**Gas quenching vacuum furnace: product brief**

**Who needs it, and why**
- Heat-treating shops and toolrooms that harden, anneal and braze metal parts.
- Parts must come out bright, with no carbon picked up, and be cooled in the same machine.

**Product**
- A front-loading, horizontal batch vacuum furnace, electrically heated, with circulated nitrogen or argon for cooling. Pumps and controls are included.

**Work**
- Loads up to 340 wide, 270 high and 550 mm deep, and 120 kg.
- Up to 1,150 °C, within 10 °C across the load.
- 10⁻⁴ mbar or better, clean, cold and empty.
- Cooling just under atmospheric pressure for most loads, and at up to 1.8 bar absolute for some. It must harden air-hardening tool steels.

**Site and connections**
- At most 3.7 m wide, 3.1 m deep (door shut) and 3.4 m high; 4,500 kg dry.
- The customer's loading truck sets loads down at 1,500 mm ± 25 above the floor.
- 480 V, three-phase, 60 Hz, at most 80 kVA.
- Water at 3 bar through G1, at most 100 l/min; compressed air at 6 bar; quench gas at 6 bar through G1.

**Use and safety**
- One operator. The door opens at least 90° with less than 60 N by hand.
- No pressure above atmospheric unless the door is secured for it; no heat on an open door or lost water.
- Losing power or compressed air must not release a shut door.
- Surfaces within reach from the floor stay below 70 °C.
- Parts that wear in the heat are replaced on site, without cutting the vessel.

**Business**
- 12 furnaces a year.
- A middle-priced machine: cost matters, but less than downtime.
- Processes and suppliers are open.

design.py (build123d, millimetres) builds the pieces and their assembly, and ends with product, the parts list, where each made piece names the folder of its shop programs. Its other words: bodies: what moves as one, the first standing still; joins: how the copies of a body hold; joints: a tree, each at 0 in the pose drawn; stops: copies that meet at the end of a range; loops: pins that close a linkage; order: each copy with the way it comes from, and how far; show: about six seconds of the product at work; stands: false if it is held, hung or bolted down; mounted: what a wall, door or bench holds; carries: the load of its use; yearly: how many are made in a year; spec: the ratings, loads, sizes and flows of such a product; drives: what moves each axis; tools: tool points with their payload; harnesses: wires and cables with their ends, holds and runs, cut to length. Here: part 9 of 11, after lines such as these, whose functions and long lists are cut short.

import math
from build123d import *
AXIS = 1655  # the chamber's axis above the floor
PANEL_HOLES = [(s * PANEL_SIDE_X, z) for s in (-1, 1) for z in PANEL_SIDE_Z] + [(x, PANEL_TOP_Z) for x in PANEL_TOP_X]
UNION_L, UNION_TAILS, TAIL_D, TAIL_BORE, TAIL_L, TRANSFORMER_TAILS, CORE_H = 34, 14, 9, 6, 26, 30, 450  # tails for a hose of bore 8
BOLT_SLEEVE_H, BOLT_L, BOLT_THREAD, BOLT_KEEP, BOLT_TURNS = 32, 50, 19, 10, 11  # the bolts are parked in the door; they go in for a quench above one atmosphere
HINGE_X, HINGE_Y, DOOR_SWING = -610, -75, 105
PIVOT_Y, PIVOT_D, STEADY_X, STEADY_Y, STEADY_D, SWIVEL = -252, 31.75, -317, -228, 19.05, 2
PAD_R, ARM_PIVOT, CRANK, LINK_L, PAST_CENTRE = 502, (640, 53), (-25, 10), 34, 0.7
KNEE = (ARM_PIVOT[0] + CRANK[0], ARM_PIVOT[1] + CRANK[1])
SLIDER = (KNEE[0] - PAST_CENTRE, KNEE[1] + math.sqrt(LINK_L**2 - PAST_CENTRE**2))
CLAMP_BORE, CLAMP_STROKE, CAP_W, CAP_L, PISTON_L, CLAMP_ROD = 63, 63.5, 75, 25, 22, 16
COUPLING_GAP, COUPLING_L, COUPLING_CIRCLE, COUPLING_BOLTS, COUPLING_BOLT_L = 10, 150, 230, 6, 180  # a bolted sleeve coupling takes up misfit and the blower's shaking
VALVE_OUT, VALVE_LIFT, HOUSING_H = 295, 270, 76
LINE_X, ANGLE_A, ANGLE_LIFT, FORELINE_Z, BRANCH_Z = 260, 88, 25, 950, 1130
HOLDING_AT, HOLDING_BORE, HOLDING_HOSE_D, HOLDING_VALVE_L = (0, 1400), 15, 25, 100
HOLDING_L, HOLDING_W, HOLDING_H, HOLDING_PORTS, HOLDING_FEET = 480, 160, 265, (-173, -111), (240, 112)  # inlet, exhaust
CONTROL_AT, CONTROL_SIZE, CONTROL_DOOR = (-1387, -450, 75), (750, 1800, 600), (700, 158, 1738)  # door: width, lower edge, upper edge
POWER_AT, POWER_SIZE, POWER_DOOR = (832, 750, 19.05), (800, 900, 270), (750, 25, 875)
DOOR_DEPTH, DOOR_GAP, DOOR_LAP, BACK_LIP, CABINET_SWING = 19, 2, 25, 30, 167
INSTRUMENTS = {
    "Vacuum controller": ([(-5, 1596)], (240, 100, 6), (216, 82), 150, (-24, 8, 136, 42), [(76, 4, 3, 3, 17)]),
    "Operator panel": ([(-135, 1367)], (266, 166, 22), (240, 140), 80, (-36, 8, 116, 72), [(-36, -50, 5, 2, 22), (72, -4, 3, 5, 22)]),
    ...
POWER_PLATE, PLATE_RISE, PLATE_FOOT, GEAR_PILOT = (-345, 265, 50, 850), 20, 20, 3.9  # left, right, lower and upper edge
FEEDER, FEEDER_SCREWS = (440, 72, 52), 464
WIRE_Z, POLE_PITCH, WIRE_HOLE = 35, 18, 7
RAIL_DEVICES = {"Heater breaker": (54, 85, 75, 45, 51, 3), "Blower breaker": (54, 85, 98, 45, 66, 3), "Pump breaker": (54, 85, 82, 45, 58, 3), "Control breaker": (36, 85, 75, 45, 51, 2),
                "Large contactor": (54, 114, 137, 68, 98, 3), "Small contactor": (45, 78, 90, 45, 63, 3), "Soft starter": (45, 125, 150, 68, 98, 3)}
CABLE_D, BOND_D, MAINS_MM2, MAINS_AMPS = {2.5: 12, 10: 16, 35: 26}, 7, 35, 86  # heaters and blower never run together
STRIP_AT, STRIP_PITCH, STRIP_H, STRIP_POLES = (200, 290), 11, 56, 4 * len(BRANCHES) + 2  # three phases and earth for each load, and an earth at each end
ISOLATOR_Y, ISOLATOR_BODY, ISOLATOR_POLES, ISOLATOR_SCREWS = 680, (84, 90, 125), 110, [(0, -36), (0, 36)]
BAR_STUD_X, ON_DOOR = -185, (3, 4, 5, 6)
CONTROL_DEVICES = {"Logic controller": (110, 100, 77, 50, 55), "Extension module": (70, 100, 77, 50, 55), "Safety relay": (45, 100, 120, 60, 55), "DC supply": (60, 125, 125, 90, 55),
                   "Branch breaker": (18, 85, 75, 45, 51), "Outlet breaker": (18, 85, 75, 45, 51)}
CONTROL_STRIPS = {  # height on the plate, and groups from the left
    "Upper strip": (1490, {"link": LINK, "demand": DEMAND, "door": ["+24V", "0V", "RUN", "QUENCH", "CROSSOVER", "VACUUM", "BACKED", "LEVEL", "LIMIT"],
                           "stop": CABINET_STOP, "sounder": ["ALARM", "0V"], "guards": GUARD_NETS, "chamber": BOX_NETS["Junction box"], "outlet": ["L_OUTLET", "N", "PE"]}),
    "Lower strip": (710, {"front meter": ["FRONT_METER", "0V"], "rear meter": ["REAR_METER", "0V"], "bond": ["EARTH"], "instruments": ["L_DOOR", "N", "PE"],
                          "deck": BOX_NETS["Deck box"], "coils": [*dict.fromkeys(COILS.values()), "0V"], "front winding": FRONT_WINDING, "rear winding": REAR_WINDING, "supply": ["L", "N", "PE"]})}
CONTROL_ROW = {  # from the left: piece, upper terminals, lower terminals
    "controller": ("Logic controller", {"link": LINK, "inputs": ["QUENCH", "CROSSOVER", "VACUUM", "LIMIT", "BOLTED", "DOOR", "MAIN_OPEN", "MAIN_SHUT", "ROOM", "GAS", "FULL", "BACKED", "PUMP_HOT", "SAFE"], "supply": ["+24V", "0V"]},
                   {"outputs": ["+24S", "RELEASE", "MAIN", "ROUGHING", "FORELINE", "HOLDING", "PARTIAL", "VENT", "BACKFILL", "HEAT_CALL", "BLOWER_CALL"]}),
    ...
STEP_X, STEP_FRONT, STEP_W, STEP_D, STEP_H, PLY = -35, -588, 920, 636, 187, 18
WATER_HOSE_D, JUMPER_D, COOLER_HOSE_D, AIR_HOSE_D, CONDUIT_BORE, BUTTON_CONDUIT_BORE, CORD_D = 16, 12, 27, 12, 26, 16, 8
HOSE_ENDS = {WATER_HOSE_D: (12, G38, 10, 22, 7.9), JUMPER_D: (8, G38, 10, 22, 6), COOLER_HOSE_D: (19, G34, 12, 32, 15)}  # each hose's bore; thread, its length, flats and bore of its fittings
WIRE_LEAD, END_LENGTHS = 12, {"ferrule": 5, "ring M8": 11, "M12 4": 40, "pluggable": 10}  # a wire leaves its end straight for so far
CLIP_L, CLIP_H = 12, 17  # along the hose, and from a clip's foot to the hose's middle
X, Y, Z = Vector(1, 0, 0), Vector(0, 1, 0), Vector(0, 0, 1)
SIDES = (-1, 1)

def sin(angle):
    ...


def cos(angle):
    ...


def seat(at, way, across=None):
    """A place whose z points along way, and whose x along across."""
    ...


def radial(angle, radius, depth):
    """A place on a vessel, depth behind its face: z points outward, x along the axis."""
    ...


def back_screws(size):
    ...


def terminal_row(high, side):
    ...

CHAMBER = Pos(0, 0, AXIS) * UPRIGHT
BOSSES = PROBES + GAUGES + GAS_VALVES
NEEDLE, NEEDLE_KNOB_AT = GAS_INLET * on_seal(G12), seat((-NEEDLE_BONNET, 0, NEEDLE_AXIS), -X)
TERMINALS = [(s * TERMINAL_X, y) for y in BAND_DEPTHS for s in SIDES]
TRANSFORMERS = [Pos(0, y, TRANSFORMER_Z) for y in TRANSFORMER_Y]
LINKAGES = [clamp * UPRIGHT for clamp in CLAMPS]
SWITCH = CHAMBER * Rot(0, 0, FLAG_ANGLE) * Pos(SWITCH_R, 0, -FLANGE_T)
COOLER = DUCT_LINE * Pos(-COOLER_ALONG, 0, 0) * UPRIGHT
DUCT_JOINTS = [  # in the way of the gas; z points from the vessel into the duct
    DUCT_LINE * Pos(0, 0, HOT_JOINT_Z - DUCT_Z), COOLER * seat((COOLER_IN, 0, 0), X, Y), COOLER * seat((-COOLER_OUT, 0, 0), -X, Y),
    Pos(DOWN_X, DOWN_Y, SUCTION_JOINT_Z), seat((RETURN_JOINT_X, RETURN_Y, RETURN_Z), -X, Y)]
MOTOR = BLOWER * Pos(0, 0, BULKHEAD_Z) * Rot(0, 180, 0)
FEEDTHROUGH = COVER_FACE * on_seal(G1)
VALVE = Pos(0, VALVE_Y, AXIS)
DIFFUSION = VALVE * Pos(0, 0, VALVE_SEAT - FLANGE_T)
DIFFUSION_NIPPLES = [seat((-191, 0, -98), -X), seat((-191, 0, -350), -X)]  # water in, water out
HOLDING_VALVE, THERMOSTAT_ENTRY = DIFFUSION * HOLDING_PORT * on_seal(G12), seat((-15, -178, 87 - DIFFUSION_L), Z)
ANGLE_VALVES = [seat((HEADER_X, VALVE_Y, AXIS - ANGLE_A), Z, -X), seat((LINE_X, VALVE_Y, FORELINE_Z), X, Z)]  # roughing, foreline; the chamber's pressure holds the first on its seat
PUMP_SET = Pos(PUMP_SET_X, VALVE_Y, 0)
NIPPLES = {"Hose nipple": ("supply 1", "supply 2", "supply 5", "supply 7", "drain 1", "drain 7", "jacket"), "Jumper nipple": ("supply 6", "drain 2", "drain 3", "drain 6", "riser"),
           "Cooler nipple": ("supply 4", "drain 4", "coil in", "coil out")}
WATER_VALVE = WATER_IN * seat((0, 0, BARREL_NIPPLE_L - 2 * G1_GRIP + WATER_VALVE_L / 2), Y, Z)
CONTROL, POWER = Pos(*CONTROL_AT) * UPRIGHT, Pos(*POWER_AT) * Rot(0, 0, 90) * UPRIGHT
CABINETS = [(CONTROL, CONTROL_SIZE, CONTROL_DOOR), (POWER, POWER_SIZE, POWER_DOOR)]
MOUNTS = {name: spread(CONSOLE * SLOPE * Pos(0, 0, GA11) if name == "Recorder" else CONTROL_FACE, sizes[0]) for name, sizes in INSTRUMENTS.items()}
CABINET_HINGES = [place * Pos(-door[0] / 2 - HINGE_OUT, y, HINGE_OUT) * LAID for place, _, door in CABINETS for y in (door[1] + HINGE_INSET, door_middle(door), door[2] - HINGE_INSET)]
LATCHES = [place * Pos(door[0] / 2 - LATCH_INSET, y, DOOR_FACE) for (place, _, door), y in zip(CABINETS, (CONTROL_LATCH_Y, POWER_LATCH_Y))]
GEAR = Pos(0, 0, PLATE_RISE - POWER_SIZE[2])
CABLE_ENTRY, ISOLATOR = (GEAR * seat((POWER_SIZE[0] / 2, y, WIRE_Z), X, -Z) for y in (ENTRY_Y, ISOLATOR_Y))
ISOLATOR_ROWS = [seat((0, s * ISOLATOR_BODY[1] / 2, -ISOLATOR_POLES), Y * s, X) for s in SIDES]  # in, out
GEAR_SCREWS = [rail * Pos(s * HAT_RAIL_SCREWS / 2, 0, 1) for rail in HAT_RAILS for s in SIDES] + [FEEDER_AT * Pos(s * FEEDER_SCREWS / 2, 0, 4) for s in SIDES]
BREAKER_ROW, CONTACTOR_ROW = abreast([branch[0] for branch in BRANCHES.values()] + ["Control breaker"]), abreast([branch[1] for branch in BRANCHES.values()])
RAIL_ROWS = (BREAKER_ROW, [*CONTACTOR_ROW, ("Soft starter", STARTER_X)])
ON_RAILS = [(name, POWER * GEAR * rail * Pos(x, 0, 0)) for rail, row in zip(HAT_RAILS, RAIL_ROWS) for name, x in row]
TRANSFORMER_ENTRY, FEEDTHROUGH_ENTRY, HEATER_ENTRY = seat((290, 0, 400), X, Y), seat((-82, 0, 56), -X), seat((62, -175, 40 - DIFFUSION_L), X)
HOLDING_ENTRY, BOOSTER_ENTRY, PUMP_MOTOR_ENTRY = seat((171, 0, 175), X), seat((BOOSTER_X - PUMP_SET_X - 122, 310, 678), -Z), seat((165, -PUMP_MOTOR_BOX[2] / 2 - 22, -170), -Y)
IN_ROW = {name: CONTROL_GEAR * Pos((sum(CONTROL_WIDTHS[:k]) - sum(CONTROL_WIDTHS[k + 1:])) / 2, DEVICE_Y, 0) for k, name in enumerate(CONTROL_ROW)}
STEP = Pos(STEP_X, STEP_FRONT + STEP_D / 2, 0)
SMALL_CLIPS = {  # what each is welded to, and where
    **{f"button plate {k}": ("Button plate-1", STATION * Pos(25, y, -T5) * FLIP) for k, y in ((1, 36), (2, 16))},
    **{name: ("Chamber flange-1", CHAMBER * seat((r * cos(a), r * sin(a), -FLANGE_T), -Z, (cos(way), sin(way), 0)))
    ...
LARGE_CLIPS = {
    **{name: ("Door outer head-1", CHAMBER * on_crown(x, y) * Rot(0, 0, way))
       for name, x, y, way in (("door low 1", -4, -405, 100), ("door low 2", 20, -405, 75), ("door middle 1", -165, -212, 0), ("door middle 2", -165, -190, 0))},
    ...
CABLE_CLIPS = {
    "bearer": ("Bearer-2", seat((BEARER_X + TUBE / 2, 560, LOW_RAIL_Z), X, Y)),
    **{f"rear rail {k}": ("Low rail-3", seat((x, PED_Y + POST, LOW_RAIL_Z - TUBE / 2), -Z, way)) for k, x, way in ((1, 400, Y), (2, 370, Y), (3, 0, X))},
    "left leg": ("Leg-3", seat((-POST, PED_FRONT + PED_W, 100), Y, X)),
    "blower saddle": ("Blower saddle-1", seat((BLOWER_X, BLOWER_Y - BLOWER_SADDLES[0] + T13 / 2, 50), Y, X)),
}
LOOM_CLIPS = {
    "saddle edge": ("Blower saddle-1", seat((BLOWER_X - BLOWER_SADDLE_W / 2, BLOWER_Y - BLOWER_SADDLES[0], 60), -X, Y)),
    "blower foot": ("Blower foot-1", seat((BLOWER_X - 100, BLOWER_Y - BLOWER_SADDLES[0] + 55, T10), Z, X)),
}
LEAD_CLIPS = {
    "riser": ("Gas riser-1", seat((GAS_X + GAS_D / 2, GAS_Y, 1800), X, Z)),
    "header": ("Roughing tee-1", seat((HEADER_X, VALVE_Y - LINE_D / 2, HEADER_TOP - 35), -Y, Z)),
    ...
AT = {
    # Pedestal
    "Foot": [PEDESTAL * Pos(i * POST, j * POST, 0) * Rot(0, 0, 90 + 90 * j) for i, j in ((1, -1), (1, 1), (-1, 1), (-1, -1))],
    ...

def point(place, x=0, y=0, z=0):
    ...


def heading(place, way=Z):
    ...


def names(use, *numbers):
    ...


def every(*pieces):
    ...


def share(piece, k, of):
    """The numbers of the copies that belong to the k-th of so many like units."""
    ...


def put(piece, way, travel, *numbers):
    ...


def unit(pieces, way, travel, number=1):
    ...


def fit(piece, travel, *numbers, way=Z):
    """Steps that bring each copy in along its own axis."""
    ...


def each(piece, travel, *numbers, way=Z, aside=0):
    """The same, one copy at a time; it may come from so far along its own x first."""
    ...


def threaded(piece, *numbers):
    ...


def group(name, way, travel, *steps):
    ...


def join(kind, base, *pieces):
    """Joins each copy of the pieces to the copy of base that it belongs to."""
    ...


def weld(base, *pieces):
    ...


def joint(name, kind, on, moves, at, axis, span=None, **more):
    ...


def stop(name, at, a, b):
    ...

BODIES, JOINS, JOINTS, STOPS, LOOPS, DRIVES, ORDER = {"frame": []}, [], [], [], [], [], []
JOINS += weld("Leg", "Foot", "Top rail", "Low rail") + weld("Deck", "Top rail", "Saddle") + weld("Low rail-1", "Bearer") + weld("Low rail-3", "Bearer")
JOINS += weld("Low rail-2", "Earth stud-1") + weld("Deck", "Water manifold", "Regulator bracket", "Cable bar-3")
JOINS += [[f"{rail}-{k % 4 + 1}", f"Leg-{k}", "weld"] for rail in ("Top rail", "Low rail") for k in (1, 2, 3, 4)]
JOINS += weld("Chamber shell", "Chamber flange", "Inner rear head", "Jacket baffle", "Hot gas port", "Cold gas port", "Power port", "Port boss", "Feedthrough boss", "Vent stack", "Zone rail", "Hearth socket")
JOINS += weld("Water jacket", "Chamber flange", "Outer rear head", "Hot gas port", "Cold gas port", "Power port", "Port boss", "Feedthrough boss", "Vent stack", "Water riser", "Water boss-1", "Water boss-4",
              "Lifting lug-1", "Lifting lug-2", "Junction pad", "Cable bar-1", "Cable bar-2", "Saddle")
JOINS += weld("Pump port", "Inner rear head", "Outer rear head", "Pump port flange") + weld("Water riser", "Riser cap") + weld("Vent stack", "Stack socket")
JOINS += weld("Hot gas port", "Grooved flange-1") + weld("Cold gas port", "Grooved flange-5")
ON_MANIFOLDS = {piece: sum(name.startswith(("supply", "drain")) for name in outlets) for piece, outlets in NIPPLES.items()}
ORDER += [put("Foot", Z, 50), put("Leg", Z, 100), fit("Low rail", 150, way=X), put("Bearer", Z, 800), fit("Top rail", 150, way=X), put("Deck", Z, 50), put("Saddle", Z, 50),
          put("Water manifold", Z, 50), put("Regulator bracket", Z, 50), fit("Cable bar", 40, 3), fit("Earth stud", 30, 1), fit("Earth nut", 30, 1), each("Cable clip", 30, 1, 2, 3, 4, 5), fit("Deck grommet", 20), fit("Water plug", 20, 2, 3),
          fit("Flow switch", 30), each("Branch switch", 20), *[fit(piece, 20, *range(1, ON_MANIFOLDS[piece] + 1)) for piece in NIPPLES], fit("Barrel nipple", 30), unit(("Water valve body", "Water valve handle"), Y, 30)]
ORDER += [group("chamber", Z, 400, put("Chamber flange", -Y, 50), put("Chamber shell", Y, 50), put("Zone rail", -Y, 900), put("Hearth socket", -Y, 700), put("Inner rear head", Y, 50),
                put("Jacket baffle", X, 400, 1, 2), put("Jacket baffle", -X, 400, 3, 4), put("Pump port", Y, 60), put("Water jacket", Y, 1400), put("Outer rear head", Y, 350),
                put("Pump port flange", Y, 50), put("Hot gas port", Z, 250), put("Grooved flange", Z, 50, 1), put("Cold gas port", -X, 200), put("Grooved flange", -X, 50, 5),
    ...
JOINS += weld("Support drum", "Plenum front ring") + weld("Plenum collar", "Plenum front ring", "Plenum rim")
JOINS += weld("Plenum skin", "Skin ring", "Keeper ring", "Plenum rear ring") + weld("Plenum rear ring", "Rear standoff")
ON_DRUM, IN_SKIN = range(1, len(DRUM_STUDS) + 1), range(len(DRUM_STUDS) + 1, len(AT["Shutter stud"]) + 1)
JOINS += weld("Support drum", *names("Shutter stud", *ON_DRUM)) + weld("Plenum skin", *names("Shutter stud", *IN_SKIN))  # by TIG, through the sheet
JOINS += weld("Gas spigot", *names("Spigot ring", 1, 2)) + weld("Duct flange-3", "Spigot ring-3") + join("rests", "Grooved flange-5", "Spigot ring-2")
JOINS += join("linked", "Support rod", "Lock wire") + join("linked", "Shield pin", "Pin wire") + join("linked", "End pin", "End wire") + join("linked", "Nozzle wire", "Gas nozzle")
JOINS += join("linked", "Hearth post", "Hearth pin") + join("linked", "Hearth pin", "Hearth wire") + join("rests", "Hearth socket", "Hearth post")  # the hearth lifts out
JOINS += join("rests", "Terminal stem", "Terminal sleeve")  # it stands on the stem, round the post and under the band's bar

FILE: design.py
def end_pack(k, name, hot, way, travel):
    hoops, steel = list(share("Spacer hoop", k, 2)), share("Steel end shield", k, 2)
    layers = [put("Spacer hoop", hot, 30, hoop) + put("Steel end shield", hot, 30, shield) for hoop, shield in zip(hoops, steel)]
    return group(name, way, travel, put("Backing plate", hot, 30, k), *layers, put("Spacer hoop", hot, 30, hoops[3]), put("Second end shield", hot, 30, k),
                 put("Spacer hoop", hot, 30, hoops[4]), put("End face middle", hot, 30, k), put("End face side", hot, 30, *share("End face side", k, 2)),
                 fit("End pin", 60, *share("End pin", k, 2)), threaded("End wire", *share("End wire", k, 2))) + fit("Pack screw", 30, *share("Pack screw", k, 2))


SHIELDS = ("Hot face shield", "Second shield", "Third shield", "Fourth shield", "Fifth shield", "Support drum")
ORDER += [group("hot zone", -Y, 1000, *[put(shield, -Y, 850) for shield in SHIELDS], put("Plenum front ring", -Y, 150), put("Plenum collar", -Y, 120), put("Plenum rim", -Y, 30),
                fit("Drum shutter", 15, way=X), fit("Shutter stud", 15, *ON_DRUM),
                put("Support sleeve", -Y, 750), put("Heating band", -Y, 750), fit("Support rod", 100), fit("Support bead", 30, way=-Z), fit("Gas nozzle", 130, way=-Z),
                fit("Shield pin", 130, way=-Z), threaded("Lock wire"), threaded("Pin wire"), threaded("Nozzle wire"),
                group("plenum", Y, 850, put("Plenum skin", Y, 50), fit("Skin shutter", 15, way=-X), fit("Probe shutter", 15, way=-X), fit("Shutter stud", 15, *IN_SKIN),
                      put("Skin ring", -Y, 50), put("Keeper ring", Y, 50), put("Plenum seal ring", Y, 50), put("Plenum rear ring", Y, 50), put("Rear standoff", Y, 50)),
                fit("Zone screw", 30), end_pack(1, "rear pack", -Y, Y, 120)),
          fit("Ear screw", 200), group("gas spigot", -X, 220, put("Gas spigot", -X, 30), put("Spigot ring", X, 40, 1), put("Spigot ring", -X, 30, 2)),
          put("Band bar", -X, 60, 2, 4, 6, 8), put("Band bar", X, 60, 1, 3, 5, 7)]
for k in range(1, len(TERMINALS) + 1):
    ORDER += [group(f"terminal {k}", -Z, 320, put("Terminal stem", -Z, 50, k), put("Stem seal", Z, 150, k), put("Terminal bush", Z, 150, k),
                    put("Terminal seal", Z, 150, k), put("Terminal post", Z, 40, k), put("Terminal sleeve", Z, 230, k))]
REAR_PANEL_SCREWS = range(2 * len(PANEL_HOLES) + 1, 3 * len(PANEL_HOLES) + 1)  # that panel stays off until the cables are in
ORDER += [put("Gland nut", -Z, 150), put("Band bar", Z, 50, *share("Band bar", 2, 2)), put("Band nut", Z, 50),
          put("Hearth post", Z, 220), put("Hearth rail", Z, 50), put("Hearth pin", -X, 40), threaded("Hearth wire"),
          put("Bus nut", -Z, 80, *share("Bus nut", 1, 2)), put("Bus link", -Z, 80), put("Bus nut", -Z, 60, *share("Bus nut", 2, 2)), put("Water union", -Z, 200),
          each("Saddle cover", 10, 1, aside=-1100), each("Saddle cover", 10, 2, aside=1100),
          put("Transformer", -Y, 900), put("Transformer bolt", Z, 40), fit("Bus bolt", 50), fit("Panel", 30, 1, 2, 4), fit("Panel screw", 20, *[k for k in share("Panel screw", 1, 1) if k not in REAR_PANEL_SCREWS])]


# Door and hinge
BOLTS, CLAMP_NUMBERS = (1, 2, 3, 4), (1, 2, 3)
BOLTED = {f"door bolt {k}": 360 * BOLT_TURNS for k in BOLTS}
UNCLAMPED = {f"clamp {k}": CLAMP_STROKE for k in CLAMP_NUMBERS}
BODIES["hinge arm"] = every("Hinge tube", "Hinge shaft", "Hinge dowel", "Bearing inner ring", "Ring screw", "Arm skin", "Arm rib", "Arm back", "Arm end", "Name plate", "Thrust washer",
                            "Pivot pin", "Pivot collar", "Steady pin", "Steady collar", "Collar screw")
BODIES["door"] = every("Door flange", "Door inner head", "Door outer head", "Door seal", "Door lug", "Lug bush", "Dial port", "Gauge seal", "Door gauge", "Door gauge dial", "Door gauge pointer",
                       "Bolt sleeve", "Handle post", "Handle grip", "Handle screw", "Door flag", "Door standoff")
BODIES["door"] += names("Water boss", 2, 3) + names("Hose elbow") + names("Water plug", 1)
for piece in ("Backing plate", "End face middle", "End face side", "Second end shield", "Steel end shield", "Spacer hoop", "End pin", "End wire", "Pack screw"):
    BODIES["door"] += names(piece, *share(piece, 2, 2))
JOINS += weld("Door flange", "Door inner head", "Door outer head", "Bolt sleeve", "Door flag") + weld("Door inner head", "Door standoff", "Dial port")
JOINS += weld("Door outer head", "Door lug", "Dial port", "Handle post", "Water boss-2", "Water boss-3")
JOINS += weld("Chamber flange", "Upper hinge plate", "Lower hinge plate", "Clamp bracket", "Bracket gusset", "Switch bracket") + weld("Upper hinge plate", "Door stop")
JOINS += weld("Water jacket", "Upper hinge plate", "Lower hinge plate", "Bracket gusset") + weld("Clamp bracket", "Bracket gusset") + weld("Clamp bracket-1", "Button plate") + weld("Button plate", "Stop bracket")
JOINS += weld("Arm skin", "Hinge tube", "Arm rib", "Arm end") + weld("Hinge tube", "Arm rib") + weld("Arm back", "Hinge tube", "Arm rib", "Arm skin") + weld("Arm end", "Arm rib") + join("glue", "Arm skin", "Name plate")
JOINS += join("press", "Hinge dowel", "Hinge shaft", "Hinge tube") + join("press", "Door lug", "Lug bush") + join("press", "Door stop", "Door buffer")
JOINTS += [joint("door", "hinge", "frame", "hinge arm", (HINGE_X, HINGE_Y, AXIS), -Z, (0, DOOR_SWING), after=UNCLAMPED),
           joint("door swivel", "hinge", "hinge arm", "door", (0, PIVOT_Y, AXIS), Z, (-SWIVEL, SWIVEL), after={**UNCLAMPED, "door": 45})]
STOPS += [stop("door", 0, "Door flange-1", "Chamber flange-1"), stop("door", DOOR_SWING, "Arm skin-1", "Door buffer-1")]
STOPS += [stop("door swivel", s * SWIVEL, "Door lug-1", "Steady pin-1") for s in SIDES]
for k in BOLTS:
    BODIES[f"door bolt {k}"] = names("Door bolt", k)
    JOINTS += [joint(f"door bolt {k}", "screw", "door", f"door bolt {k}", point(AT["Door bolt"][k - 1]), Y, (0, 360 * BOLT_TURNS), pitch=2.5)]
    STOPS += [stop(f"door bolt {k}", 360 * BOLT_TURNS, f"Door bolt-{k}", "Door flange-1")]
BEARING_UNIT = ("Bearing housing", "Bearing outer ring", "Bearing inner ring")
ORDER += [group("door", -Y, 200, put("Door flange", -Y, 50), put("Door inner head", -Y, 50), put("Door standoff", Y, 150), put("Dial port", -Y, 100), put("Door outer head", -Y, 250),
                fit("Water boss", 40, 2, 3), put("Door lug", -Y, 120), put("Bolt sleeve", -Y, 50), fit("Handle post", 50), put("Door flag", -Y, 50),
                put("Lug bush", -Z, 30), end_pack(2, "door pack", Y, Y, 100), put("Door seal", Y, 120), fit("Handle grip", 30), fit("Handle screw", 30), fit("Hose elbow", 30), fit("Water plug", 30, 1),
                put("Gauge seal", Z, 20), unit(("Door gauge", "Door gauge dial", "Door gauge pointer"), Z, 40)),
          put("Door bolt", -Y, 100), each("Bolt switch", 12, aside=120), put("Door buffer", -Z, 60), unit(BEARING_UNIT, -Y, 200, 1), unit(BEARING_UNIT, -Y, 200, 2), put("Bearing bolt", Z, 90),
          group("hinge arm", -Y, 300, put("Hinge tube", Z, 50), put("Arm rib", -Z, 100, 1), put("Arm rib", Z, 100, 2), put("Arm back", -Y, 250), put("Arm end", X, 50), put("Arm skin", -Y, 100), put("Name plate", -Y, 20), put("Thrust washer", Y, 100)),
          put("Hinge shaft", Z, 600), put("Hinge dowel", -Y, 80), fit("Ring screw", 20), put("Pivot pin", Z, 420), put("Steady pin", Z, 420), fit("Pivot collar", 40), fit("Steady collar", 40), fit("Collar screw", 20)]

# Clamps: the piston pushes the links just past upright, where they stay if the air fails
JOINS += weld("Clamp base", "Clamp cheek", "Clamp end") + weld("Clamp end", "Clamp cheek")
JOINS += join("press", "Arm dowel", "Clamp cheek") + join("press", "Clamp arm", "Knee dowel") + join("press", "Rod eye", "Slide dowel") + join("press", "Slide dowel", "Track roller")
for k, flat in zip(CLAMP_NUMBERS, LINKAGES):
    name, outward, across = f"clamp {k}", heading(flat, X), heading(flat)
    BODIES[f"{name} rod"] = names("Clamp piston", k) + names("Rod eye", k) + names("Slide dowel", k) + names("Track roller", 2 * k - 1, 2 * k)
    BODIES[f"{name} arm"] = names("Clamp arm", k) + names("Knee dowel", k) + names("Clamp spindle", k) + names("Spindle nut", k)
    BODIES[f"{name} links"] = names("Toggle link", 2 * k - 1, 2 * k)
    JOINTS += [joint(name, "slide", "frame", f"{name} rod", point(flat, *SLIDER), outward, (0, CLAMP_STROKE)),
               joint(f"{name} arm", "hinge", "frame", f"{name} arm", point(flat, *ARM_PIVOT), across),
               joint(f"{name} knee", "hinge", f"{name} arm", f"{name} links", point(flat, *KNEE), across)]
    LOOPS += [{"between": [f"{name} links", f"{name} rod"], "at": point(flat, *SLIDER), "axis": across}]
    STOPS += [stop(name, at, f"Clamp piston-{k}", f"Clamp cylinder-{k}") for at in (0, CLAMP_STROKE)]
    DRIVES += [{"joint": name, "by": [f"Clamp cylinder-{k}", f"Clamp piston-{k}"], "rated": 1600, "peak": 1870, "speed": 100, "brake": False}]
    ORDER += [group(name, -Y, 150, put("Clamp base", -Y, 30, k), put("Clamp end", -Y, 30, k), put("Clamp cheek", -Y, 150, 2 * k - 1, 2 * k),
                    unit(("Clamp cylinder", "Clamp barrel", "Clamp piston"), outward, 150, k), fit(*(("Clamp switches", 15) if k == 3 else ("Clamp sensor", 15, k)), way=-X), put("Rod eye", heading(flat, -X), 80, k),
                    group(f"{name} arm", heading(flat, -X), 100, put("Clamp arm", -Y, 30, k), put("Knee dowel", across, 40, k), put("Toggle link", heading(flat, -Z), 20, 2 * k - 1),
                          put("Toggle link", across, 20, 2 * k), put("Clamp spindle", Y, 60, k), put("Spindle nut", -Y, 30, k)),
                    put("Arm spacer", outward, 60, 2 * k - 1, 2 * k), put("Arm dowel", across, 70, k), put("Slide dowel", across, 70, k),
                    put("Track roller", heading(flat, -Z), 20, 2 * k - 1), put("Track roller", across, 20, 2 * k))]
JOINS += join("clamp", "Clamp cylinder-3", "Clamp switches") + [[f"Clamp sensor-{k}", f"Clamp cylinder-{k}", "clamp"] for k in (1, 2)]
ORDER += [put("Clamp screw", -Y, 150), fit("Air tee", 30), fit("Air elbow", 30, 1, 2), put("Clamp guard", -Y, 180), fit("Guard screw", 20), put("Door switch", heading(SWITCH, X), 120),
          [{"put": every("Button box", "Button bezel", "Button cap"), "from": list(-Y), "travel": 50}], fit("Switch screw", 30, 1, 2, 3, 4), fit("Button gland", 30, 1),
          unit(("Stop box", "Stop head"), X, 30), fit("Switch screw", 30, 5, 6)]


# Blower
BODIES["blower wheel"] = every("Blower motor shaft", "Wheel hub", "Hub cap", "Wheel disc", "Wheel blade", "Wheel shroud", "Wheel bolt")
JOINS += weld("Blower foot", "Blower saddle") + weld("Blower drum", "Blower saddle", "Blower head", "Blower flange", "Motor port", "Bulkhead ring", "Lifting lug-4")
JOINS += weld("Outlet neck", "Blower head", "Outlet pipe") + weld("Outlet reducer", "Outlet pipe", "Outlet nozzle") + weld("Gas riser", "Outlet nozzle", "Backfill valve", "Cable bar-4")
JOINS += weld("Wheel hub", "Hub cap", "Wheel disc") + weld("Wheel disc", "Wheel blade") + weld("Wheel shroud", "Wheel blade")
JOINS += weld("Blower cover", "Inlet ring", "Suction box") + weld("Suction box", "Suction end", "Suction nozzle") + weld("Suction nozzle", "Grooved flange-4")
JOINTS += [joint("blower", "hinge", "frame", "blower wheel", point(MOTOR), Y)]
DRIVES += [{"joint": "blower", "by": ["Blower motor housing-1", "Blower motor shaft-1"], "rated": 50, "peak": 110, "speed": 3540 * 6, "brake": False}]
ORDER += [group("blower", Y, 1500, put("Blower foot", Z, 30), put("Blower saddle", Z, 30), fit("Cable clip", 30, 6), fit("Loom clip", 30), put("Blower drum", Z, 150), put("Bulkhead ring", Y, 250), put("Blower flange", Y, 50),
                fit("Motor port", 60, way=-Z), put("Blower head", -Y, 50), put("Lifting lug", Z, 50, 4), put("Outlet neck", -Y, 50), put("Outlet pipe", Z, 50), put("Outlet reducer", Z, 50), put("Outlet nozzle", Z, 50),
                fit("Gas riser", 100), fit("Cable bar", 40, 4), fit("Lead clip", 12, 1), put("Backfill valve", Z, 50),
                group("motor and wheel", Y, 850, put("Bulkhead", Y, 50), unit(("Blower motor housing", "Blower motor shaft"), -Y, 150), each("Motor bolt", 41),
                      group("wheel", Y, 120, put("Wheel hub", Y, 50), put("Wheel disc", Y, 60), put("Hub cap", Y, 30), put("Wheel blade", Y, 60), put("Wheel shroud", Y, 30)), fit("Wheel bolt", 70)),
                fit("Bulkhead bolt", 220, *range(1, 7)), fit("Duct seal", 30, len(DUCT_JOINTS) + 1), group("port cover", heading(FEEDTHROUGH), 80, fit("Port cover", 30), fit("Large port seal", 20, 3), fit("Motor feedthrough", 80)), fit("Bulkhead bolt", 50, *range(7, 11)),
                put("Blower seal", Y, 30),
                group("blower cover", Y, 100, put("Blower cover", Y, 30), put("Inlet ring", -Y, 30), put("Suction box", Y, 30), put("Suction nozzle", Z, 250), put("Suction end", Y, 30),
                      put("Grooved flange", Z, 30, 4)),
                each("Blower bolt", 60))]

# Gas cooler and ducts; the hairpins are expanded into the fins and brazed into the cover by torch
TO_DOME, TO_COVER, TO_ELBOW, TO_DOWN = heading(COOLER), heading(COOLER, -Z), heading(COOLER, X), heading(COOLER, -X)
JOINS += weld("Cooler shell", "Cooler head", "Cooler band", "Cooler inlet", "Cooler outlet", "Cooler ring", "Cooler partition", "Cooler foot") + weld("Cooler head", "Lifting lug-3")
JOINS += weld("Cooler inlet", "Grooved flange-2") + weld("Cooler outlet", "Grooved flange-3") + weld("Cooler post", "Water jacket", "Post pad-1") + weld("Cooler foot", "Post pad-2")
JOINS += join("solder", "Cooler cover", "Hairpin") + [pair for pack in names("Fin pack") for pair in join("crimp", pack, "Hairpin")]
JOINS += weld("Elbow stub", "Elbow flange") + weld("Hot elbow", "Elbow stub", "Back channel", "Side channel")
JOINS += weld("Cross duct", "Duct flange-1", "Duct elbow-1") + weld("Down duct", "Duct flange-2", "Duct elbow-1")
JOINS += weld("Duct elbow-2", "Return stub", "Return duct") + weld("Return duct", "Duct flange-3") + join("clamp", "Coupling gasket-1", "Return stub") + join("clamp", "Coupling gasket-2", "Outlet nozzle")
ORDER += [group("cooler", Z, 300, put("Cooler shell", Z, 50), put("Cooler band", TO_DOME, 150), put("Cooler inlet", TO_ELBOW, 80), put("Cooler outlet", TO_DOWN, 80),
                put("Cooler partition", TO_DOME, 450), put("Cooler head", TO_DOME, 250), put("Cooler ring", TO_COVER, 50), put("Grooved flange", TO_ELBOW, 50, 2), put("Grooved flange", TO_DOWN, 50, 3),
                put("Cooler foot", -Z, 150), put("Post pad", -Z, 30, 2), fit("Lifting lug", 50, 3), put("Cooler seal", TO_COVER, 30),
                group("coil", TO_COVER, 560, put("Fin pack", TO_DOME, 50), put("Hairpin", TO_DOME, 520), put("Cooler cover", TO_COVER, 60), fit("Water box gasket", 30), fit("Water box", 30), fit("Water box screw", 70)),
                fit("Cooler bolt", 60)),
          fit("Post bolt", 45), fit("Post nut", 16), fit("Duct seal", 30, *range(1, len(DUCT_JOINTS) + 1)),
          group("hot duct", Vector(*TO_ELBOW) + Z, 150, put("Hot elbow", Z, 50), put("Back channel", Vector(*TO_ELBOW) + Z, 150),
                put("Side channel", TO_DOME, 40, 1), put("Side channel", TO_COVER, 40, 2), fit("Elbow stub", 50, way=-Z), fit("Elbow flange", 50, way=-Z)),
          group("down duct", Vector(*TO_DOWN) + Z, 100, put("Duct elbow", Z, 50, 1), fit("Cross duct", 50, way=-Z), fit("Down duct", 50, way=-Z), fit("Duct flange", 50, 1, 2, way=-Z)),
          [{"put": every("Coupling sleeve", "Coupling gasket", "Coupling follower"), "from": list(Z), "travel": 100}], fit("Coupling bolt", COUPLING_BOLT_L),
          group("return duct", Z, 300, put("Duct elbow", Z, 50, 2), put("Return duct", X, 50), put("Return stub", -Z, 50), fit("Duct flange", 50, 3, way=-Z), put("Spigot ring", X, 30, 3)),
          each("Coupling nut", 35), each("Duct nut", 70, way=X), each("Duct bolt", 75)]

# Main valve and pumps
BODIES["main valve"] = every("Valve cylinder rod", "Valve stem", "Valve disc", "Disc seal")
JOINS += weld("Valve body", "Valve neck", "Valve seat", "Valve top flange", "Roughing stub", "Door relief valve", "Safety valve") + weld("Valve neck", "Valve neck flange") + weld("Valve lid", "Stem housing") + weld("Valve disc", "Valve stem")
JOINS += weld("Roughing stub", "Line flange-1") + weld("Roughing tee", "Line flange-3", "Branch stub") + weld("Roughing branch", "Line flange-4")
JOINS += weld("Line bellows-1", "Roughing tee", "Line flange-2") + weld("Line bellows-2", "Branch stub", "Roughing branch")
JOINTS += [joint("main valve", "slide", "frame", "main valve", point(VALVE), Z, (0, VALVE_LIFT))]
STOPS += [stop("main valve", 0, "Valve disc-1", "Valve seat-1"), stop("main valve", VALVE_LIFT, "Valve stem-1", "Stem housing-1")]
DRIVES += [{"joint": "main valve", "by": ["Valve cylinder-1", "Valve cylinder rod-1"], "rated": 4000, "peak": 4400, "speed": 100, "brake": False}]
for k, name in enumerate(("roughing valve", "foreline valve"), 1):
    BODIES[name] = names("Angle poppet", k)
    JOINTS += [joint(name, "slide", "frame", name, point(ANGLE_VALVES[k - 1]), heading(ANGLE_VALVES[k - 1]), (0, ANGLE_LIFT))]
    STOPS += [stop(name, at, f"Angle poppet-{k}", f"Angle valve-{k}") for at in (0, ANGLE_LIFT)]
    DRIVES += [{"joint": name, "by": [f"Angle valve-{k}", f"Angle poppet-{k}"], "rated": 1000, "peak": 1600, "speed": 50, "brake": False}]
ORDER += [put("Pump seal", Y, 30, 1),
          group("main valve", Y, 100, put("Valve seat", Z, 30), put("Valve body", Z, 30), put("Valve neck", -Y, 120), put("Valve neck flange", -Y, 30), put("Roughing stub", X, 60),
                put("Line flange", X, 30, 1), put("Door relief valve", -X, 60), put("Safety valve", Y, 60), put("Valve top flange", Z, 30), put("Lid seal", Z, 30),
                group("poppet", Z, 500, put("Valve lid", Z, 30), put("Stem housing", Z, 30), put("Rod seal", Z, 90), unit(("Valve cylinder", "Valve cylinder rod"), Z, 420), each("Cylinder screw", 30),
                      group("disc", -Z, 60, put("Valve disc", Z, 30), put("Valve stem", Z, 30), put("Disc seal", -Z, 30))),
                fit("Lid bolt", 50)),
          each("Neck bolt", 63, aside=450), group("diffusion pump", -Z, 100, put("Diffusion pump", -Z, 30), put("Pump seal", Z, 30, 2)), each("Pump bolt", 45),
          *[group(f"angle valve {k}", X, 60, unit(("Angle valve", "Angle poppet"), X, 30, k), fit("Line seal", 20, 2 * k - 1, 2 * k)) for k in (1, 2)],
          unit(("Piston pump", "Pump motor", "Booster"), X, 300), fit("Line seal", 20, 5),
          group("roughing line", Y, 200, put("Roughing tee", Z, 30), put("Branch stub", X, 60), fit("Line bellows", 30), put("Roughing branch", X, 60), fit("Line flange", 30, 2, 3, 4, way=-Z), each("Lead clip", 12, 2, 10)),
          each("Line bolt", 28, aside=110),
          put("Holding pump", -X, 600), each("Port seal", 20, *range(1, len(BOSSES) + 3)), fit("Holding valve", 150)]

# Water, air and instruments
BODIES["water valve"] = every("Water valve handle")
JOINTS += [joint("water valve", "hinge", "frame", "water valve", point(WATER_VALVE), -Z, (0, 90), holds_by=["Water valve body-1", "Water valve handle-1"])]
BODIES["metering valve"] = every("Metering knob")
JOINTS += [joint("metering valve", "hinge", "frame", "metering valve", point(NEEDLE * NEEDLE_KNOB_AT), heading(NEEDLE * NEEDLE_KNOB_AT), holds_by=["Metering valve-1", "Metering knob-1"])]
for gauge in ("Door gauge", "Air gauge"):
    JOINS += join("glue", gauge, f"{gauge} dial") + join("press", f"{gauge} dial", f"{gauge} pointer")
ORDER += [*[fit(piece, 20, *range(ON_MANIFOLDS[piece] + 1, len(outlets) + 1)) for piece, outlets in NIPPLES.items()], fit("Jumper elbow", 20),
          unit(("Air regulator", "Air gauge", "Air gauge dial", "Air gauge pointer"), -Y, 250), fit("Regulator screw", 30), put("Air valve block", X, 200), fit("Air block screw", 30), each("Air elbow", 30, *range(3, 16)),
          fit("Thermocouple", 260), fit("Rough vacuum gauge", 30), fit("Cold cathode gauge", 30), fit("Pressure switch", 30), fit("Gas valve", 30),
          fit("Port seal", 20, len(BOSSES) + 3), unit(("Metering valve", "Metering knob"), heading(NEEDLE), 30), fit("Large port seal", 20, 1, 2), fit("Work feedthrough", 100), fit("Relief valve", 40),
          put("Deck box", Y, 230), fit("Junction screw", 30, 3, 4), fit("Button gland", 30, 2)]


# Cabinets and step


def instrument(name, way):
    return sum((unit((name, name + " display"), way, 250, k) + fit(name + " retainer", 220, k, way=-Z) for k in range(1, len(AT[name]) + 1)), [])


def cabinet_door(k, name, out, *fittings):
    hinges = [unit(("Hinge pin half", "Hinge eye half"), heading(CABINETS[k - 1][0], -X), 40, n) for n in share("Hinge pin half", k, 2)]
    return group(f"{name.lower()} door", out, 300, put(f"{name} door", out, 30), *hinges, *fittings, fit(f"{name} gasket", 250, way=-Z),
                 unit(("Latch body", "Latch handle"), out, 60, k), fit("Panel nut", 40, k)) + fit("Latch tongue", 30, k, way=-Z) + fit("Tongue screw", 30, k)


for k, name in enumerate(("Control", "Power"), 1):
    leaf, latch, hinges = f"{name.lower()} door", f"{name.lower()} latch", share("Hinge pin half", k, 2)
    BODIES[leaf] = every(f"{name} door", f"{name} gasket") + names("Hinge eye half", *hinges) + names("Latch body", k) + names("Panel nut", k)
    BODIES[latch] = names("Latch handle", k) + names("Latch tongue", k) + names("Tongue screw", k)
    JOINS += weld(f"{name} bottom", f"{name} foot") + weld(f"{name} shell", f"{name} bottom", f"{name} top", *names("Hinge pin half", *hinges))
    JOINS += weld(f"{name} door", *names("Hinge eye half", *hinges)) + join("glue", f"{name} door", f"{name} gasket")
    JOINTS += [joint(leaf, "hinge", "frame", leaf, point(CABINET_HINGES[hinges[0]]), -Z, (0, CABINET_SWING), after={latch: 90}),
               joint(latch, "hinge", leaf, latch, point(LATCHES[k - 1]), heading(LATCHES[k - 1]), (0, 90), holds_by=[f"Latch body-{k}", f"Latch handle-{k}"])]
    STOPS += [stop(leaf, at, f"{name} door-1", f"{name} shell-1") for at in (0, CABINET_SWING)]
    STOPS += [stop(latch, at, f"Latch handle-{k}", f"Latch body-{k}") for at in (0, 90)]
BODIES["control door"] += every("Console", "Console cheek", "Fascia", "Fascia screw", "Badge", *[name + part for name in INSTRUMENTS for part in ("", " display", " retainer")])
JOINS += weld("Control door", "Console", "Console cheek") + weld("Console", "Console cheek") + join("glue", "Control door", "Badge")
for name in INSTRUMENTS:
    JOINS += join("glue", name, f"{name} display") + join("press", name, f"{name} retainer")
JOINS += join("glue", "Step top", "Step front", "Step side") + join("glue", "Step side-1", "Step front") + join("glue", "Step side-2", "Step front")
BODIES["isolator"] = every("Isolator handle")
JOINTS += [joint("isolator", "hinge", "frame", "isolator", point(POWER * ISOLATOR), Y, (0, 90), holds_by=["Isolator-1", "Isolator handle-1"])]
JOINS += weld("Power plate", "Power back", "Tie bar") + join("clamp", "Hat rail-1", *names("End stop", 1, 3)) + join("clamp", "Hat rail-2", *names("End stop", 2, 4)) + join("clamp", "Hat rail-3", "Terminal strip")
JOINS += weld("Control plate", "Control back", *names("Loom bar", 1, 2)) + weld("Control shell", "Wall bar") + weld("Control door", *names("Loom bar", *ON_DOOR))
JOINS += weld("Loom bar-2", "Earth stud-2") + weld("Loom bar-5", "Earth stud-3") + weld("Power shell", "Earth stud-4") + weld("Power door", "Earth stud-5")
JOINS += join("glue", "Control plate", "Slotted trunking", "Side trunking") + join("press", "Outlet box", "Logger adapter")
JOINS += join("clamp", "Hat rail-4", *names("End stop", 5, 6)) + join("clamp", "Hat rail-5", "Upper strip") + join("clamp", "Hat rail-6", "Lower strip")
BODIES["control door"] += [*names("Loom bar", *ON_DOOR), "Earth stud-3", "Earth nut-3"]
BODIES["power door"] += ["Earth stud-5", "Earth nut-5"]
BODIES["step"] = every("Step top", "Step front", "Step side", "Step screw")
JOINTS += [joint("step", "slide", "frame", "step", point(STEP), -Y, (0, STEP_D), loose=True)]  # it only stands on the floor, and makes way for a loading truck
CONTROL_BACK_SCREWS = len(back_screws(CONTROL_SIZE))
ROW_COPIES = {name: f"{piece}-{AT[piece].index(IN_ROW[name]) + 1}" for name, (piece, *_) in CONTROL_ROW.items()}
JOINS += join("snap", "Hat rail-1", *dict(BREAKER_ROW)) + join("snap", "Hat rail-2", *dict(RAIL_ROWS[1])) + join("snap", "Hat rail-4", *CONTROL_DEVICES)
ORDER += [group("control cabinet", -Y, 1000, put("Control foot", Z, 30), put("Control bottom", Z, 30), put("Control shell", Z, 30), put("Control top", Z, 30),
                fit("Wall bar", 30), fit("Floor grommet", 20),
                cabinet_door(1, "Control", -Y, fit("Loom bar", 30, *ON_DOOR), fit("Earth stud", 30, 3), fit("Earth nut", 30, 3), put("Console", -Y, 30), put("Console cheek", -Y, 120), fit("Fascia", 30), fit("Fascia screw", 30), put("Badge", -Y, 20),
                             *[instrument(name, heading(MOUNTS[name][0])) for name in INSTRUMENTS]),
                fit("Sounder", 60), fit("Stop button", 70), fit("Panel nut", 60, 3, 4), unit(("Timer", "Timer knob"), X, 30), fit("Hour meter", 30), fit("Outlet box", 30), fit("Data logger", 30), fit("Logger adapter", 30),
                fit("Box screw", 70), fit("Eye bolt", 40), fit("Eye nut", 30), fit("Conduit gland", 30, 1), fit("Conduit nut", 30), fit("Cord gland", 30), fit("Cord nut", 30),
                group("control gear", Y, 250, put("Control back", -Y, 30), put("Control plate", -Y, 30), fit("Loom bar", 30, 1, 2), fit("Earth stud", 30, 2), fit("Earth nut", 30, 2), fit("Hat rail", 30, 4, 5, 6),
                      fit("Gear screw", 30, *range(len(GEAR_SCREWS) + 1, len(AT["Gear screw"]) + 1)), *[fit(name, 450, way=-X) for name in CONTROL_STRIPS],
                      *[each(name, 30) for name in CONTROL_DEVICES], fit("End stop", 80, 5, way=-X), fit("End stop", 80, 6, way=X),
                      fit("Slotted trunking", 80), fit("Side trunking", 80), fit("Board standoff", 20), fit("Heat board", 80), fit("Board screw", 20)),
                fit("Back screw", 20, *range(1, CONTROL_BACK_SCREWS + 1))),
          group("power cabinet", X, 500, put("Power foot", Z, 30), put("Power bottom", Z, 30), put("Power shell", Z, 30), put("Power top", Z, 30), fit("Earth stud", 30, 4), fit("Earth nut", 30, 4),
                cabinet_door(2, "Power", X, fit("Earth stud", 30, 5), fit("Earth nut", 30, 5)),
                put("Control transformer", Z, 30), fit("Case bolt", 30), fit("Case nut", 30),
                each("Isolator", 40, way=-Z, aside=150), fit("Isolator screw", 30), fit("Isolator handle", 60), fit("Cable entry", 20),
                group("switchgear", -X, 250, put("Power back", X, 30), put("Power plate", X, 30), put("Tie bar", X, 30), fit("Hat rail", 30, 1, 2, 3), fit("Feeder block", 30), fit("Gear screw", 30, *range(1, len(GEAR_SCREWS) + 1)),
                      *[each(name, 30) for name in RAIL_DEVICES], fit("Terminal strip", 450, way=-X), fit("End stop", 90, 1, 2, way=-X), fit("End stop", 80, 3, 4, way=X)),
                fit("Back screw", 20, *range(CONTROL_BACK_SCREWS + 1, len(AT["Back screw"]) + 1))),
          fit("Panel", 30, 3), fit("Panel screw", 20, *REAR_PANEL_SCREWS),
          fit("Conduit gland", 30, 2), group("step", -Y, 300, put("Step front", Z, 30), put("Step side", Z, 200), put("Step top", Z, 30), fit("Step screw", 50))]


# Hoses
MOUTHS = {**dict.fromkeys(("Hose elbow", "Jumper elbow"), seat((34, 0, 14), X)), **dict.fromkeys(NIPPLES, Pos(0, 0, 34)), **dict.fromkeys(("Air tee", "Air elbow"), seat((24, 0, 16), X))}
CLIPS = {}

for piece, clips in (("Small clip", SMALL_CLIPS), ("Large clip", LARGE_CLIPS), ("Cable clip", CABLE_CLIPS), ("Loom clip", LOOM_CLIPS), ("Lead clip", LEAD_CLIPS)):
    for copy, (name, (base, place)) in zip(names(piece), clips.items()):
        CLIPS[name] = {"by": copy, "at": point(place, z=CLIP_H), "along": heading(place, X)}
        JOINS += weld(base, copy)
        next((copies for copies in BODIES.values() if base in copies), BODIES["frame"]).append(copy)
ORDER += [each("Small clip", 12), each("Large clip", 12), fit("Junction lid", 20), fit("Deck box lid", 20)]


def mouth(piece, k, far=False):
    """A fitting and the place where a hose leaves it; far is the other end of a tee."""
    return f"{piece}-{k}", AT[piece][k - 1] * Rot(0, 0, 180 * far) * MOUTHS[piece]


def line(name, kind, d, start, end, *route, fixings=({"by": "fitting"},) * 2, **more):
    """A hose or cable, cut to the length of its route through points and named clips."""
    first, last = (END_LENGTHS.get(fixing["by"], 0) for fixing in fixings)
    run, corners, led = ["a"], [point(start[1], z=first), point(start[1], z=first + d)], []
    for step in (*route, "b"):
        if isinstance(step, str):
            corners += [CLIPS[step]["at"]] if step in CLIPS else [point(end[1], z=last + d), point(end[1], z=last)]
            run += [math.ceil(1.01 * sum(map(math.dist, corners, corners[1:]))), *led, step]
            corners, led = corners[-1:], []
        else:
            corners.append(step)
            led.append(list(step))
    ends = {key: {**({"on": copy} if copy else {}), **fixing, "at": point(place), "out": heading(place)} for key, fixing, (copy, place) in zip("ab", fixings, (start, end))}
    return {"name": name, "ends": ends, "holds": {step: CLIPS[step] for step in route if step in CLIPS}, "runs": [run], "cables": [{"kind": kind, "d": d, "from": "a", "to": "b", **more}]}


def air(name, *way):
    return line(name, "PU hose 12x8 grey", AIR_HOSE_D, *way)


def water(name, *way, d=WATER_HOSE_D):
    return line(name, f"rubber hose {d}x{HOSE_ENDS[d][0]} grey", d, *way)


def nipple(name):
    return next(mouth(piece, outlets.index(name) + 1) for piece, outlets in NIPPLES.items() if name in outlets)


def on_jacket(angle, radius, depth):
    return tuple(point(CHAMBER * radial(angle, radius, depth)))


def tail(piece, k, side):
    """A hose tail of a water union or transformer."""
    across, high = {"Water union": (UNION_TAILS, UNION_L), "Transformer": (TRANSFORMER_TAILS, CORE_H)}[piece]
    return f"{piece}-{k}", AT[piece][k - 1] * Pos(side * across, 0, high + TAIL_L)


def terminal_loop(first, second):
    """A hose that hangs from one union's outlet to the next one's inlet."""
    start, end = tail("Water union", first, 1), tail("Water union", second, -1)
    middle, half = (start[1].position + end[1].position) / 2 - Z * 1.5 * JUMPER_D, (end[1].position - start[1].position) / 2
    return water(f"Terminal {first} to {second}", start, end, *[tuple(point(Pos(middle - half * cos(a) - Z * half.length * sin(a)))) for a in (45, 90, 135)], d=JUMPER_D)


# Air, 6 bar: regulator, valve block, then from clamp to clamp, one line to open and one to shut; with neither coil live both are vented. The angle valves shut by their springs
HARNESSES = [
    air("Air feed", mouth("Air elbow", 3), mouth("Air elbow", 4), (525, 420, 1010)),
    air("Open line 1", mouth("Air elbow", 5), mouth("Air tee", 1), (440, 420, 1120), (520, 130, 1440), "button plate 1", (760, -5, 1530)),
    air("Shut line 1", mouth("Air elbow", 6), mouth("Air tee", 2), (470, 430, 1110), (535, 165, 1395), (582, 62, 1476), "button plate 2", (850, -10, 1510)),
    air("Open line 2", mouth("Air tee", 1, True), mouth("Air tee", 3), (745, -15, 1785), "flange right 1", on_jacket(32, 535, 48), on_jacket(45, 536, 48), "flange middle 1", (50, 50, 2172), "flange top 1", (-255, -15, 2355), (-315, -43, 2385)),
    air("Shut line 2", mouth("Air tee", 2, True), mouth("Air tee", 4), (835, -5, 1800), "flange right 2", on_jacket(30, 530, 64), on_jacket(45, 534, 64), "flange middle 2", (50, 62, 2152), "flange top 2", (-235, 20, 2330), (-335, -35, 2465)),
    air("Open line 3", mouth("Air tee", 3, True), mouth("Air elbow", 1), (-510, -10, 2200), "upper plate 1", (-510, 170, 1655), "lower plate 1", (-440, 178, 1280), "cover 1", (-455, 15, 1140), (-505, -35, 1070)),
    air("Shut line 3", mouth("Air tee", 4, True), mouth("Air elbow", 2), (-550, -20, 2300), "upper plate 2", (-530, 170, 1655), "lower plate 2", (-455, 190, 1265), "cover 2", (-520, 0, 1105), (-580, -40, 990)),
    air("Main valve opens", mouth("Air elbow", 7), mouth("Air elbow", 11), (420, 900, 1130), (430, 1300, 1500), (300, 1480, 1900)),
    air("Main valve shuts", mouth("Air elbow", 8), mouth("Air elbow", 12), (520, 900, 1130), (460, 1300, 1500), (320, 1480, 2200)),
    air("Roughing pilot", mouth("Air elbow", 9), mouth("Air elbow", 13), (530, 1000, 1080), (520, 1330, 1520), (400, 1470, 1820)),
    air("Foreline pilot", mouth("Air elbow", 10), mouth("Air elbow", 14), (480, 1200, 1010)),
]

# Water, 3 bar
DIFFUSION_WATER = [("Diffusion pump-1", DIFFUSION * p) for p in DIFFUSION_NIPPLES]
HARNESSES += [
    water("Door supply 1", mouth("Hose elbow", 1), nipple("supply 1"), (-5, -85, 1130), "door low 1", (-55, -182, 1385), "door middle 1", (-400, -205, 1405), (-535, -180, 1370), "under hinge 1", (-590, 300, 1290), (-465, 640, 1170)),
    water("Door supply 2", mouth("Hose elbow", 2), nipple("supply 2"), (20, -88, 1132), "door low 2", (30, -178, 1360), (-35, -205, 1445), "door middle 2", (-400, -215, 1425), (-545, -190, 1372), "under hinge 2", (-610, 320, 1310), (-470, 690, 1200)),
    water("Door return", mouth("Hose elbow", 3), nipple("drain 1"), (-32, -150, 2095), (-100, -285, 1930), "arm front", (-385, -285, 1695), "arm side", (-660, -50, 1600), (-640, 400, 1330), (-525, 660, 1210)),
    water("Jacket supply", nipple("supply 5"), nipple("jacket"), (-400, 962, 1110), (-250, 965, 1050), (-130, 990, 1030)),
    water("Riser link", nipple("riser"), mouth("Jumper elbow", 1), d=JUMPER_D),
    water("Upper jumper", mouth("Jumper elbow", 2), mouth("Jumper elbow", 4), (-52, 416, 2768), d=JUMPER_D),
    water("Lower jumper", mouth("Jumper elbow", 3), mouth("Jumper elbow", 5), (175, 275, 2550), (250, 305, 2530), (295, 385, 2485), d=JUMPER_D),
    water("Elbow return", mouth("Jumper elbow", 6), nipple("drain 2"), (-20, 590, 2805), (-165, 520, 2835), (-290, 460, 2805), "cooler 1", (-300, 450, 2610), "cooler 2", "post pad", (-505, 750, 1700), d=JUMPER_D),
    water("Crown return", mouth("Jumper elbow", 7), nipple("drain 3"), *[on_jacket(*at) for at in ((110, 510, 255), (126, 515, 240), (141, 535, 195))], "upper plate 3", (-500, 205, 1760), (-520, 300, 1640), (-535, 480, 1440), (-560, 760, 1330), d=JUMPER_D),
    water("Cooler supply", nipple("supply 4"), nipple("coil in"), (-465, 910, 1200), (-515, 965, 1450), (-520, 1020, 1750), (-410, 1130, 2200), (-335, 1160, 2420), (-350, 1134, 2505), d=COOLER_HOSE_D),
    water("Cooler return", nipple("coil out"), nipple("drain 4"), (-340, 1151, 2765), (-300, 1220, 2620), (-350, 1230, 2300), (-530, 1100, 1800), (-565, 1000, 1450), (-525, 915, 1200), d=COOLER_HOSE_D),
    water("Diffusion pump supply", nipple("supply 7"), DIFFUSION_WATER[0], (-440, 1200, 1200), (-350, 1540, 1290)),
    water("Diffusion pump return", DIFFUSION_WATER[1], nipple("drain 7"), (-400, 1540, 1080), (-505, 1180, 1210)),
]

# One circuit runs forward through the left terminals, back through the right ones, then through both transformers
TERMINAL_ROUND = (7, 5, 3, 1, 2, 4, 6, 8)
HARNESSES += [{**hose, "after": "Transformer bolt-1"} for hose in (
    water("Terminal supply", nipple("supply 6"), tail("Water union", 7, -1), (-425, 1020, 1085), (-375, 1020, 1105), (-322, 1020, 1080), (-302, 1020, 930), (-275, 985, 835), (-130, 790, 830), (-80, 742, 880), d=JUMPER_D),
    *map(terminal_loop, TERMINAL_ROUND, TERMINAL_ROUND[1:]),
    water("Transformer supply", tail("Water union", 8, 1), tail("Transformer", 2, 1), (51, 685, 828), d=JUMPER_D),
    water("Transformer link", tail("Transformer", 2, -1), tail("Transformer", 1, -1), (-30, 600, 780), (-30, 465, 805), (-30, 330, 780), d=JUMPER_D),
    water("Transformer return", tail("Transformer", 1, 1), nipple("drain 6"), (28, 335, 780), (5, 500, 770), (-2, 700, 740), (-150, 900, 750), (-260, 1005, 825), (-278, 1020, 930), (-295, 1020, 1120),
          (-390, 1020, 1195), (-485, 1020, 1155), d=JUMPER_D))]

HARNESSES += [line("Holding line", "wire-reinforced PVC hose 25x19 grey", HOLDING_HOSE_D, ("Holding valve-1", HOLDING_VALVE * Pos(0, 0, HOLDING_VALVE_L)),
                   ("Holding pump-1", AT["Holding pump"][0] * Pos(HOLDING_PORTS[0], 0, HOLDING_H)), (150, 1310, 880), (-50, 1340, 630), (-160, 1392, 420))]


# Power, 480 V: plant supply, isolator, feeder block, then breaker, contactor and terminal strip for each load; the blower has a soft starter behind its contactor, and both follow one signal
PHASES = (("L1", "brown"), ("L2", "black"), ("L3", "grey"))
EARTH, LEAD = ("PE", "green-yellow"), {"by": "lead"}


def on_gear(x, y, z=WIRE_Z):
    return tuple(point(POWER * GEAR, x, y, z))


def ferrules(copy, place, pitch):
    return (copy, place), {"by": "ferrule", "row": heading(place, X), "pitch": pitch}


def device_end(k, side):
    """The upper or lower terminals of the k-th device on the rails."""
    name, place = ON_RAILS[k]
    wide, high, *_, count = RAIL_DEVICES[name]
    return ferrules(f"{name}-{sum(other == name for other, _ in ON_RAILS[:k + 1])}", place * terminal_row(high, side), wide / count)


def strip_end(along, side):
    return ferrules("Terminal strip-1", AT["Terminal strip"][0] * Pos(along, 0, 0) * terminal_row(STRIP_H, side), STRIP_PITCH)


def feeder_end(k):
    return ferrules("Feeder block-1", AT["Feeder block"][0] * Pos(BREAKER_ROW[k][1], 0, 0) * terminal_row(FEEDER[1], -1), POLE_PITCH)


def isolator_end(k, aside=0):
    return ferrules("Isolator-1", POWER * ISOLATOR * ISOLATOR_ROWS[k] * Pos(aside * POLE_PITCH, 0, 0), POLE_PITCH)


def cable(name, mm2, amps, start, end, *route, kind="cable", after="@power cabinet"):
    cores = [[net, str(k), str(k), colour, amps * (net != "PE")] for k, (net, colour) in enumerate((*PHASES, EARTH), 1)]
    return {**line(name, f"4x{mm2} {kind} 600 V", CABLE_D[mm2], start[0], end[0], *route, fixings=(start[1], end[1]), cores=cores), "after": after}


def wires(name, nets, mm2, amps, start, end, *route):
    """Single wires, dressed by hand."""
    harness = line(name, None, WIRE_LEAD, start[0], end[0], *route, fixings=(start[1], end[1]))
    return {"name": name, "after": "@power cabinet", "ends": harness["ends"], "holds": harness["holds"], "runs": [{"via": harness["runs"][0], "dressed": True}],
            "wires": [[net, f"a.{k}", f"b.{k}", f"{mm2} mm2 {colour} 600 V", amps] for k, (net, colour) in enumerate(nets, 1)]}


PLANT = ((None, seat((620, 1900, CABLE_D[MAINS_MM2]), -Y)), {"by": "open"})
LOAD_CABLES = {  # the end at the load, and the way to it from the cabinet
    "Front transformer": (ferrules("Transformer-1", TRANSFORMERS[0] * TRANSFORMER_ENTRY, POLE_PITCH), (590, 1250, 170), (500, 1285, 150), (400, 1245, 133), "rear rail 2", "bearer", (385, 370, 260), (420, 300, 500), (400, 295, 605)),
    "Rear transformer": (ferrules("Transformer-2", TRANSFORMERS[1] * TRANSFORMER_ENTRY, POLE_PITCH), (595, 1235, 212), (515, 1262, 185), (425, 1222, 142), "rear rail 1", (405, 880, 150), (415, 690, 300), (420, 640, 500), (400, 635, 605)),
    "Blower": ((("Motor feedthrough-1", FEEDTHROUGH * FEEDTHROUGH_ENTRY), LEAD), (590, 1270, 255), (480, 1315, 215), (300, 1240, 120), (150, 1125, 112), "rear rail 3", (-200, 1125, 105), "left leg", "blower saddle",
               (-1560, 1135, 60), (-1700, 1135, 150), (-1735, 1150, 430), (-1720, 1090, 690)),
    "Holding pump": ((("Holding pump-1", AT["Holding pump"][0] * HOLDING_ENTRY), LEAD), (595, 1290, 295), (470, 1380, 235), (300, 1400, 182)),
    "Booster": ((("Booster-1", PUMP_SET * BOOSTER_ENTRY), LEAD), (665, 1320, 330), (750, 1650, 300), (810, 1870, 400), (828, 1928, 570)),
    "Diffusion pump": ((("Diffusion pump-1", DIFFUSION * HEATER_ENTRY), LEAD), (585, 1290, 405), (450, 1410, 520), (220, 1445, 750)),
    "Piston pump": ((("Pump motor-1", AT["Pump motor"][0] * PUMP_MOTOR_ENTRY), LEAD), (690, 1270, 440), (1000, 1340, 500), (1390, 1430, 640), (1490, 1540, 740), (1470, 1665, 815)),
}
WALL_X, STRIP_Y = POWER_SIZE[0] / 2, STRIP_AT[1]
POLES_X = WALL_X - ISOLATOR_POLES
STARTER, STARTER_LANE, CROSSING_Z = len(ON_RAILS) - 1, POWER_PLATE[0], 65  # the starter's wires go round the end of its rail, and over those of the transformers
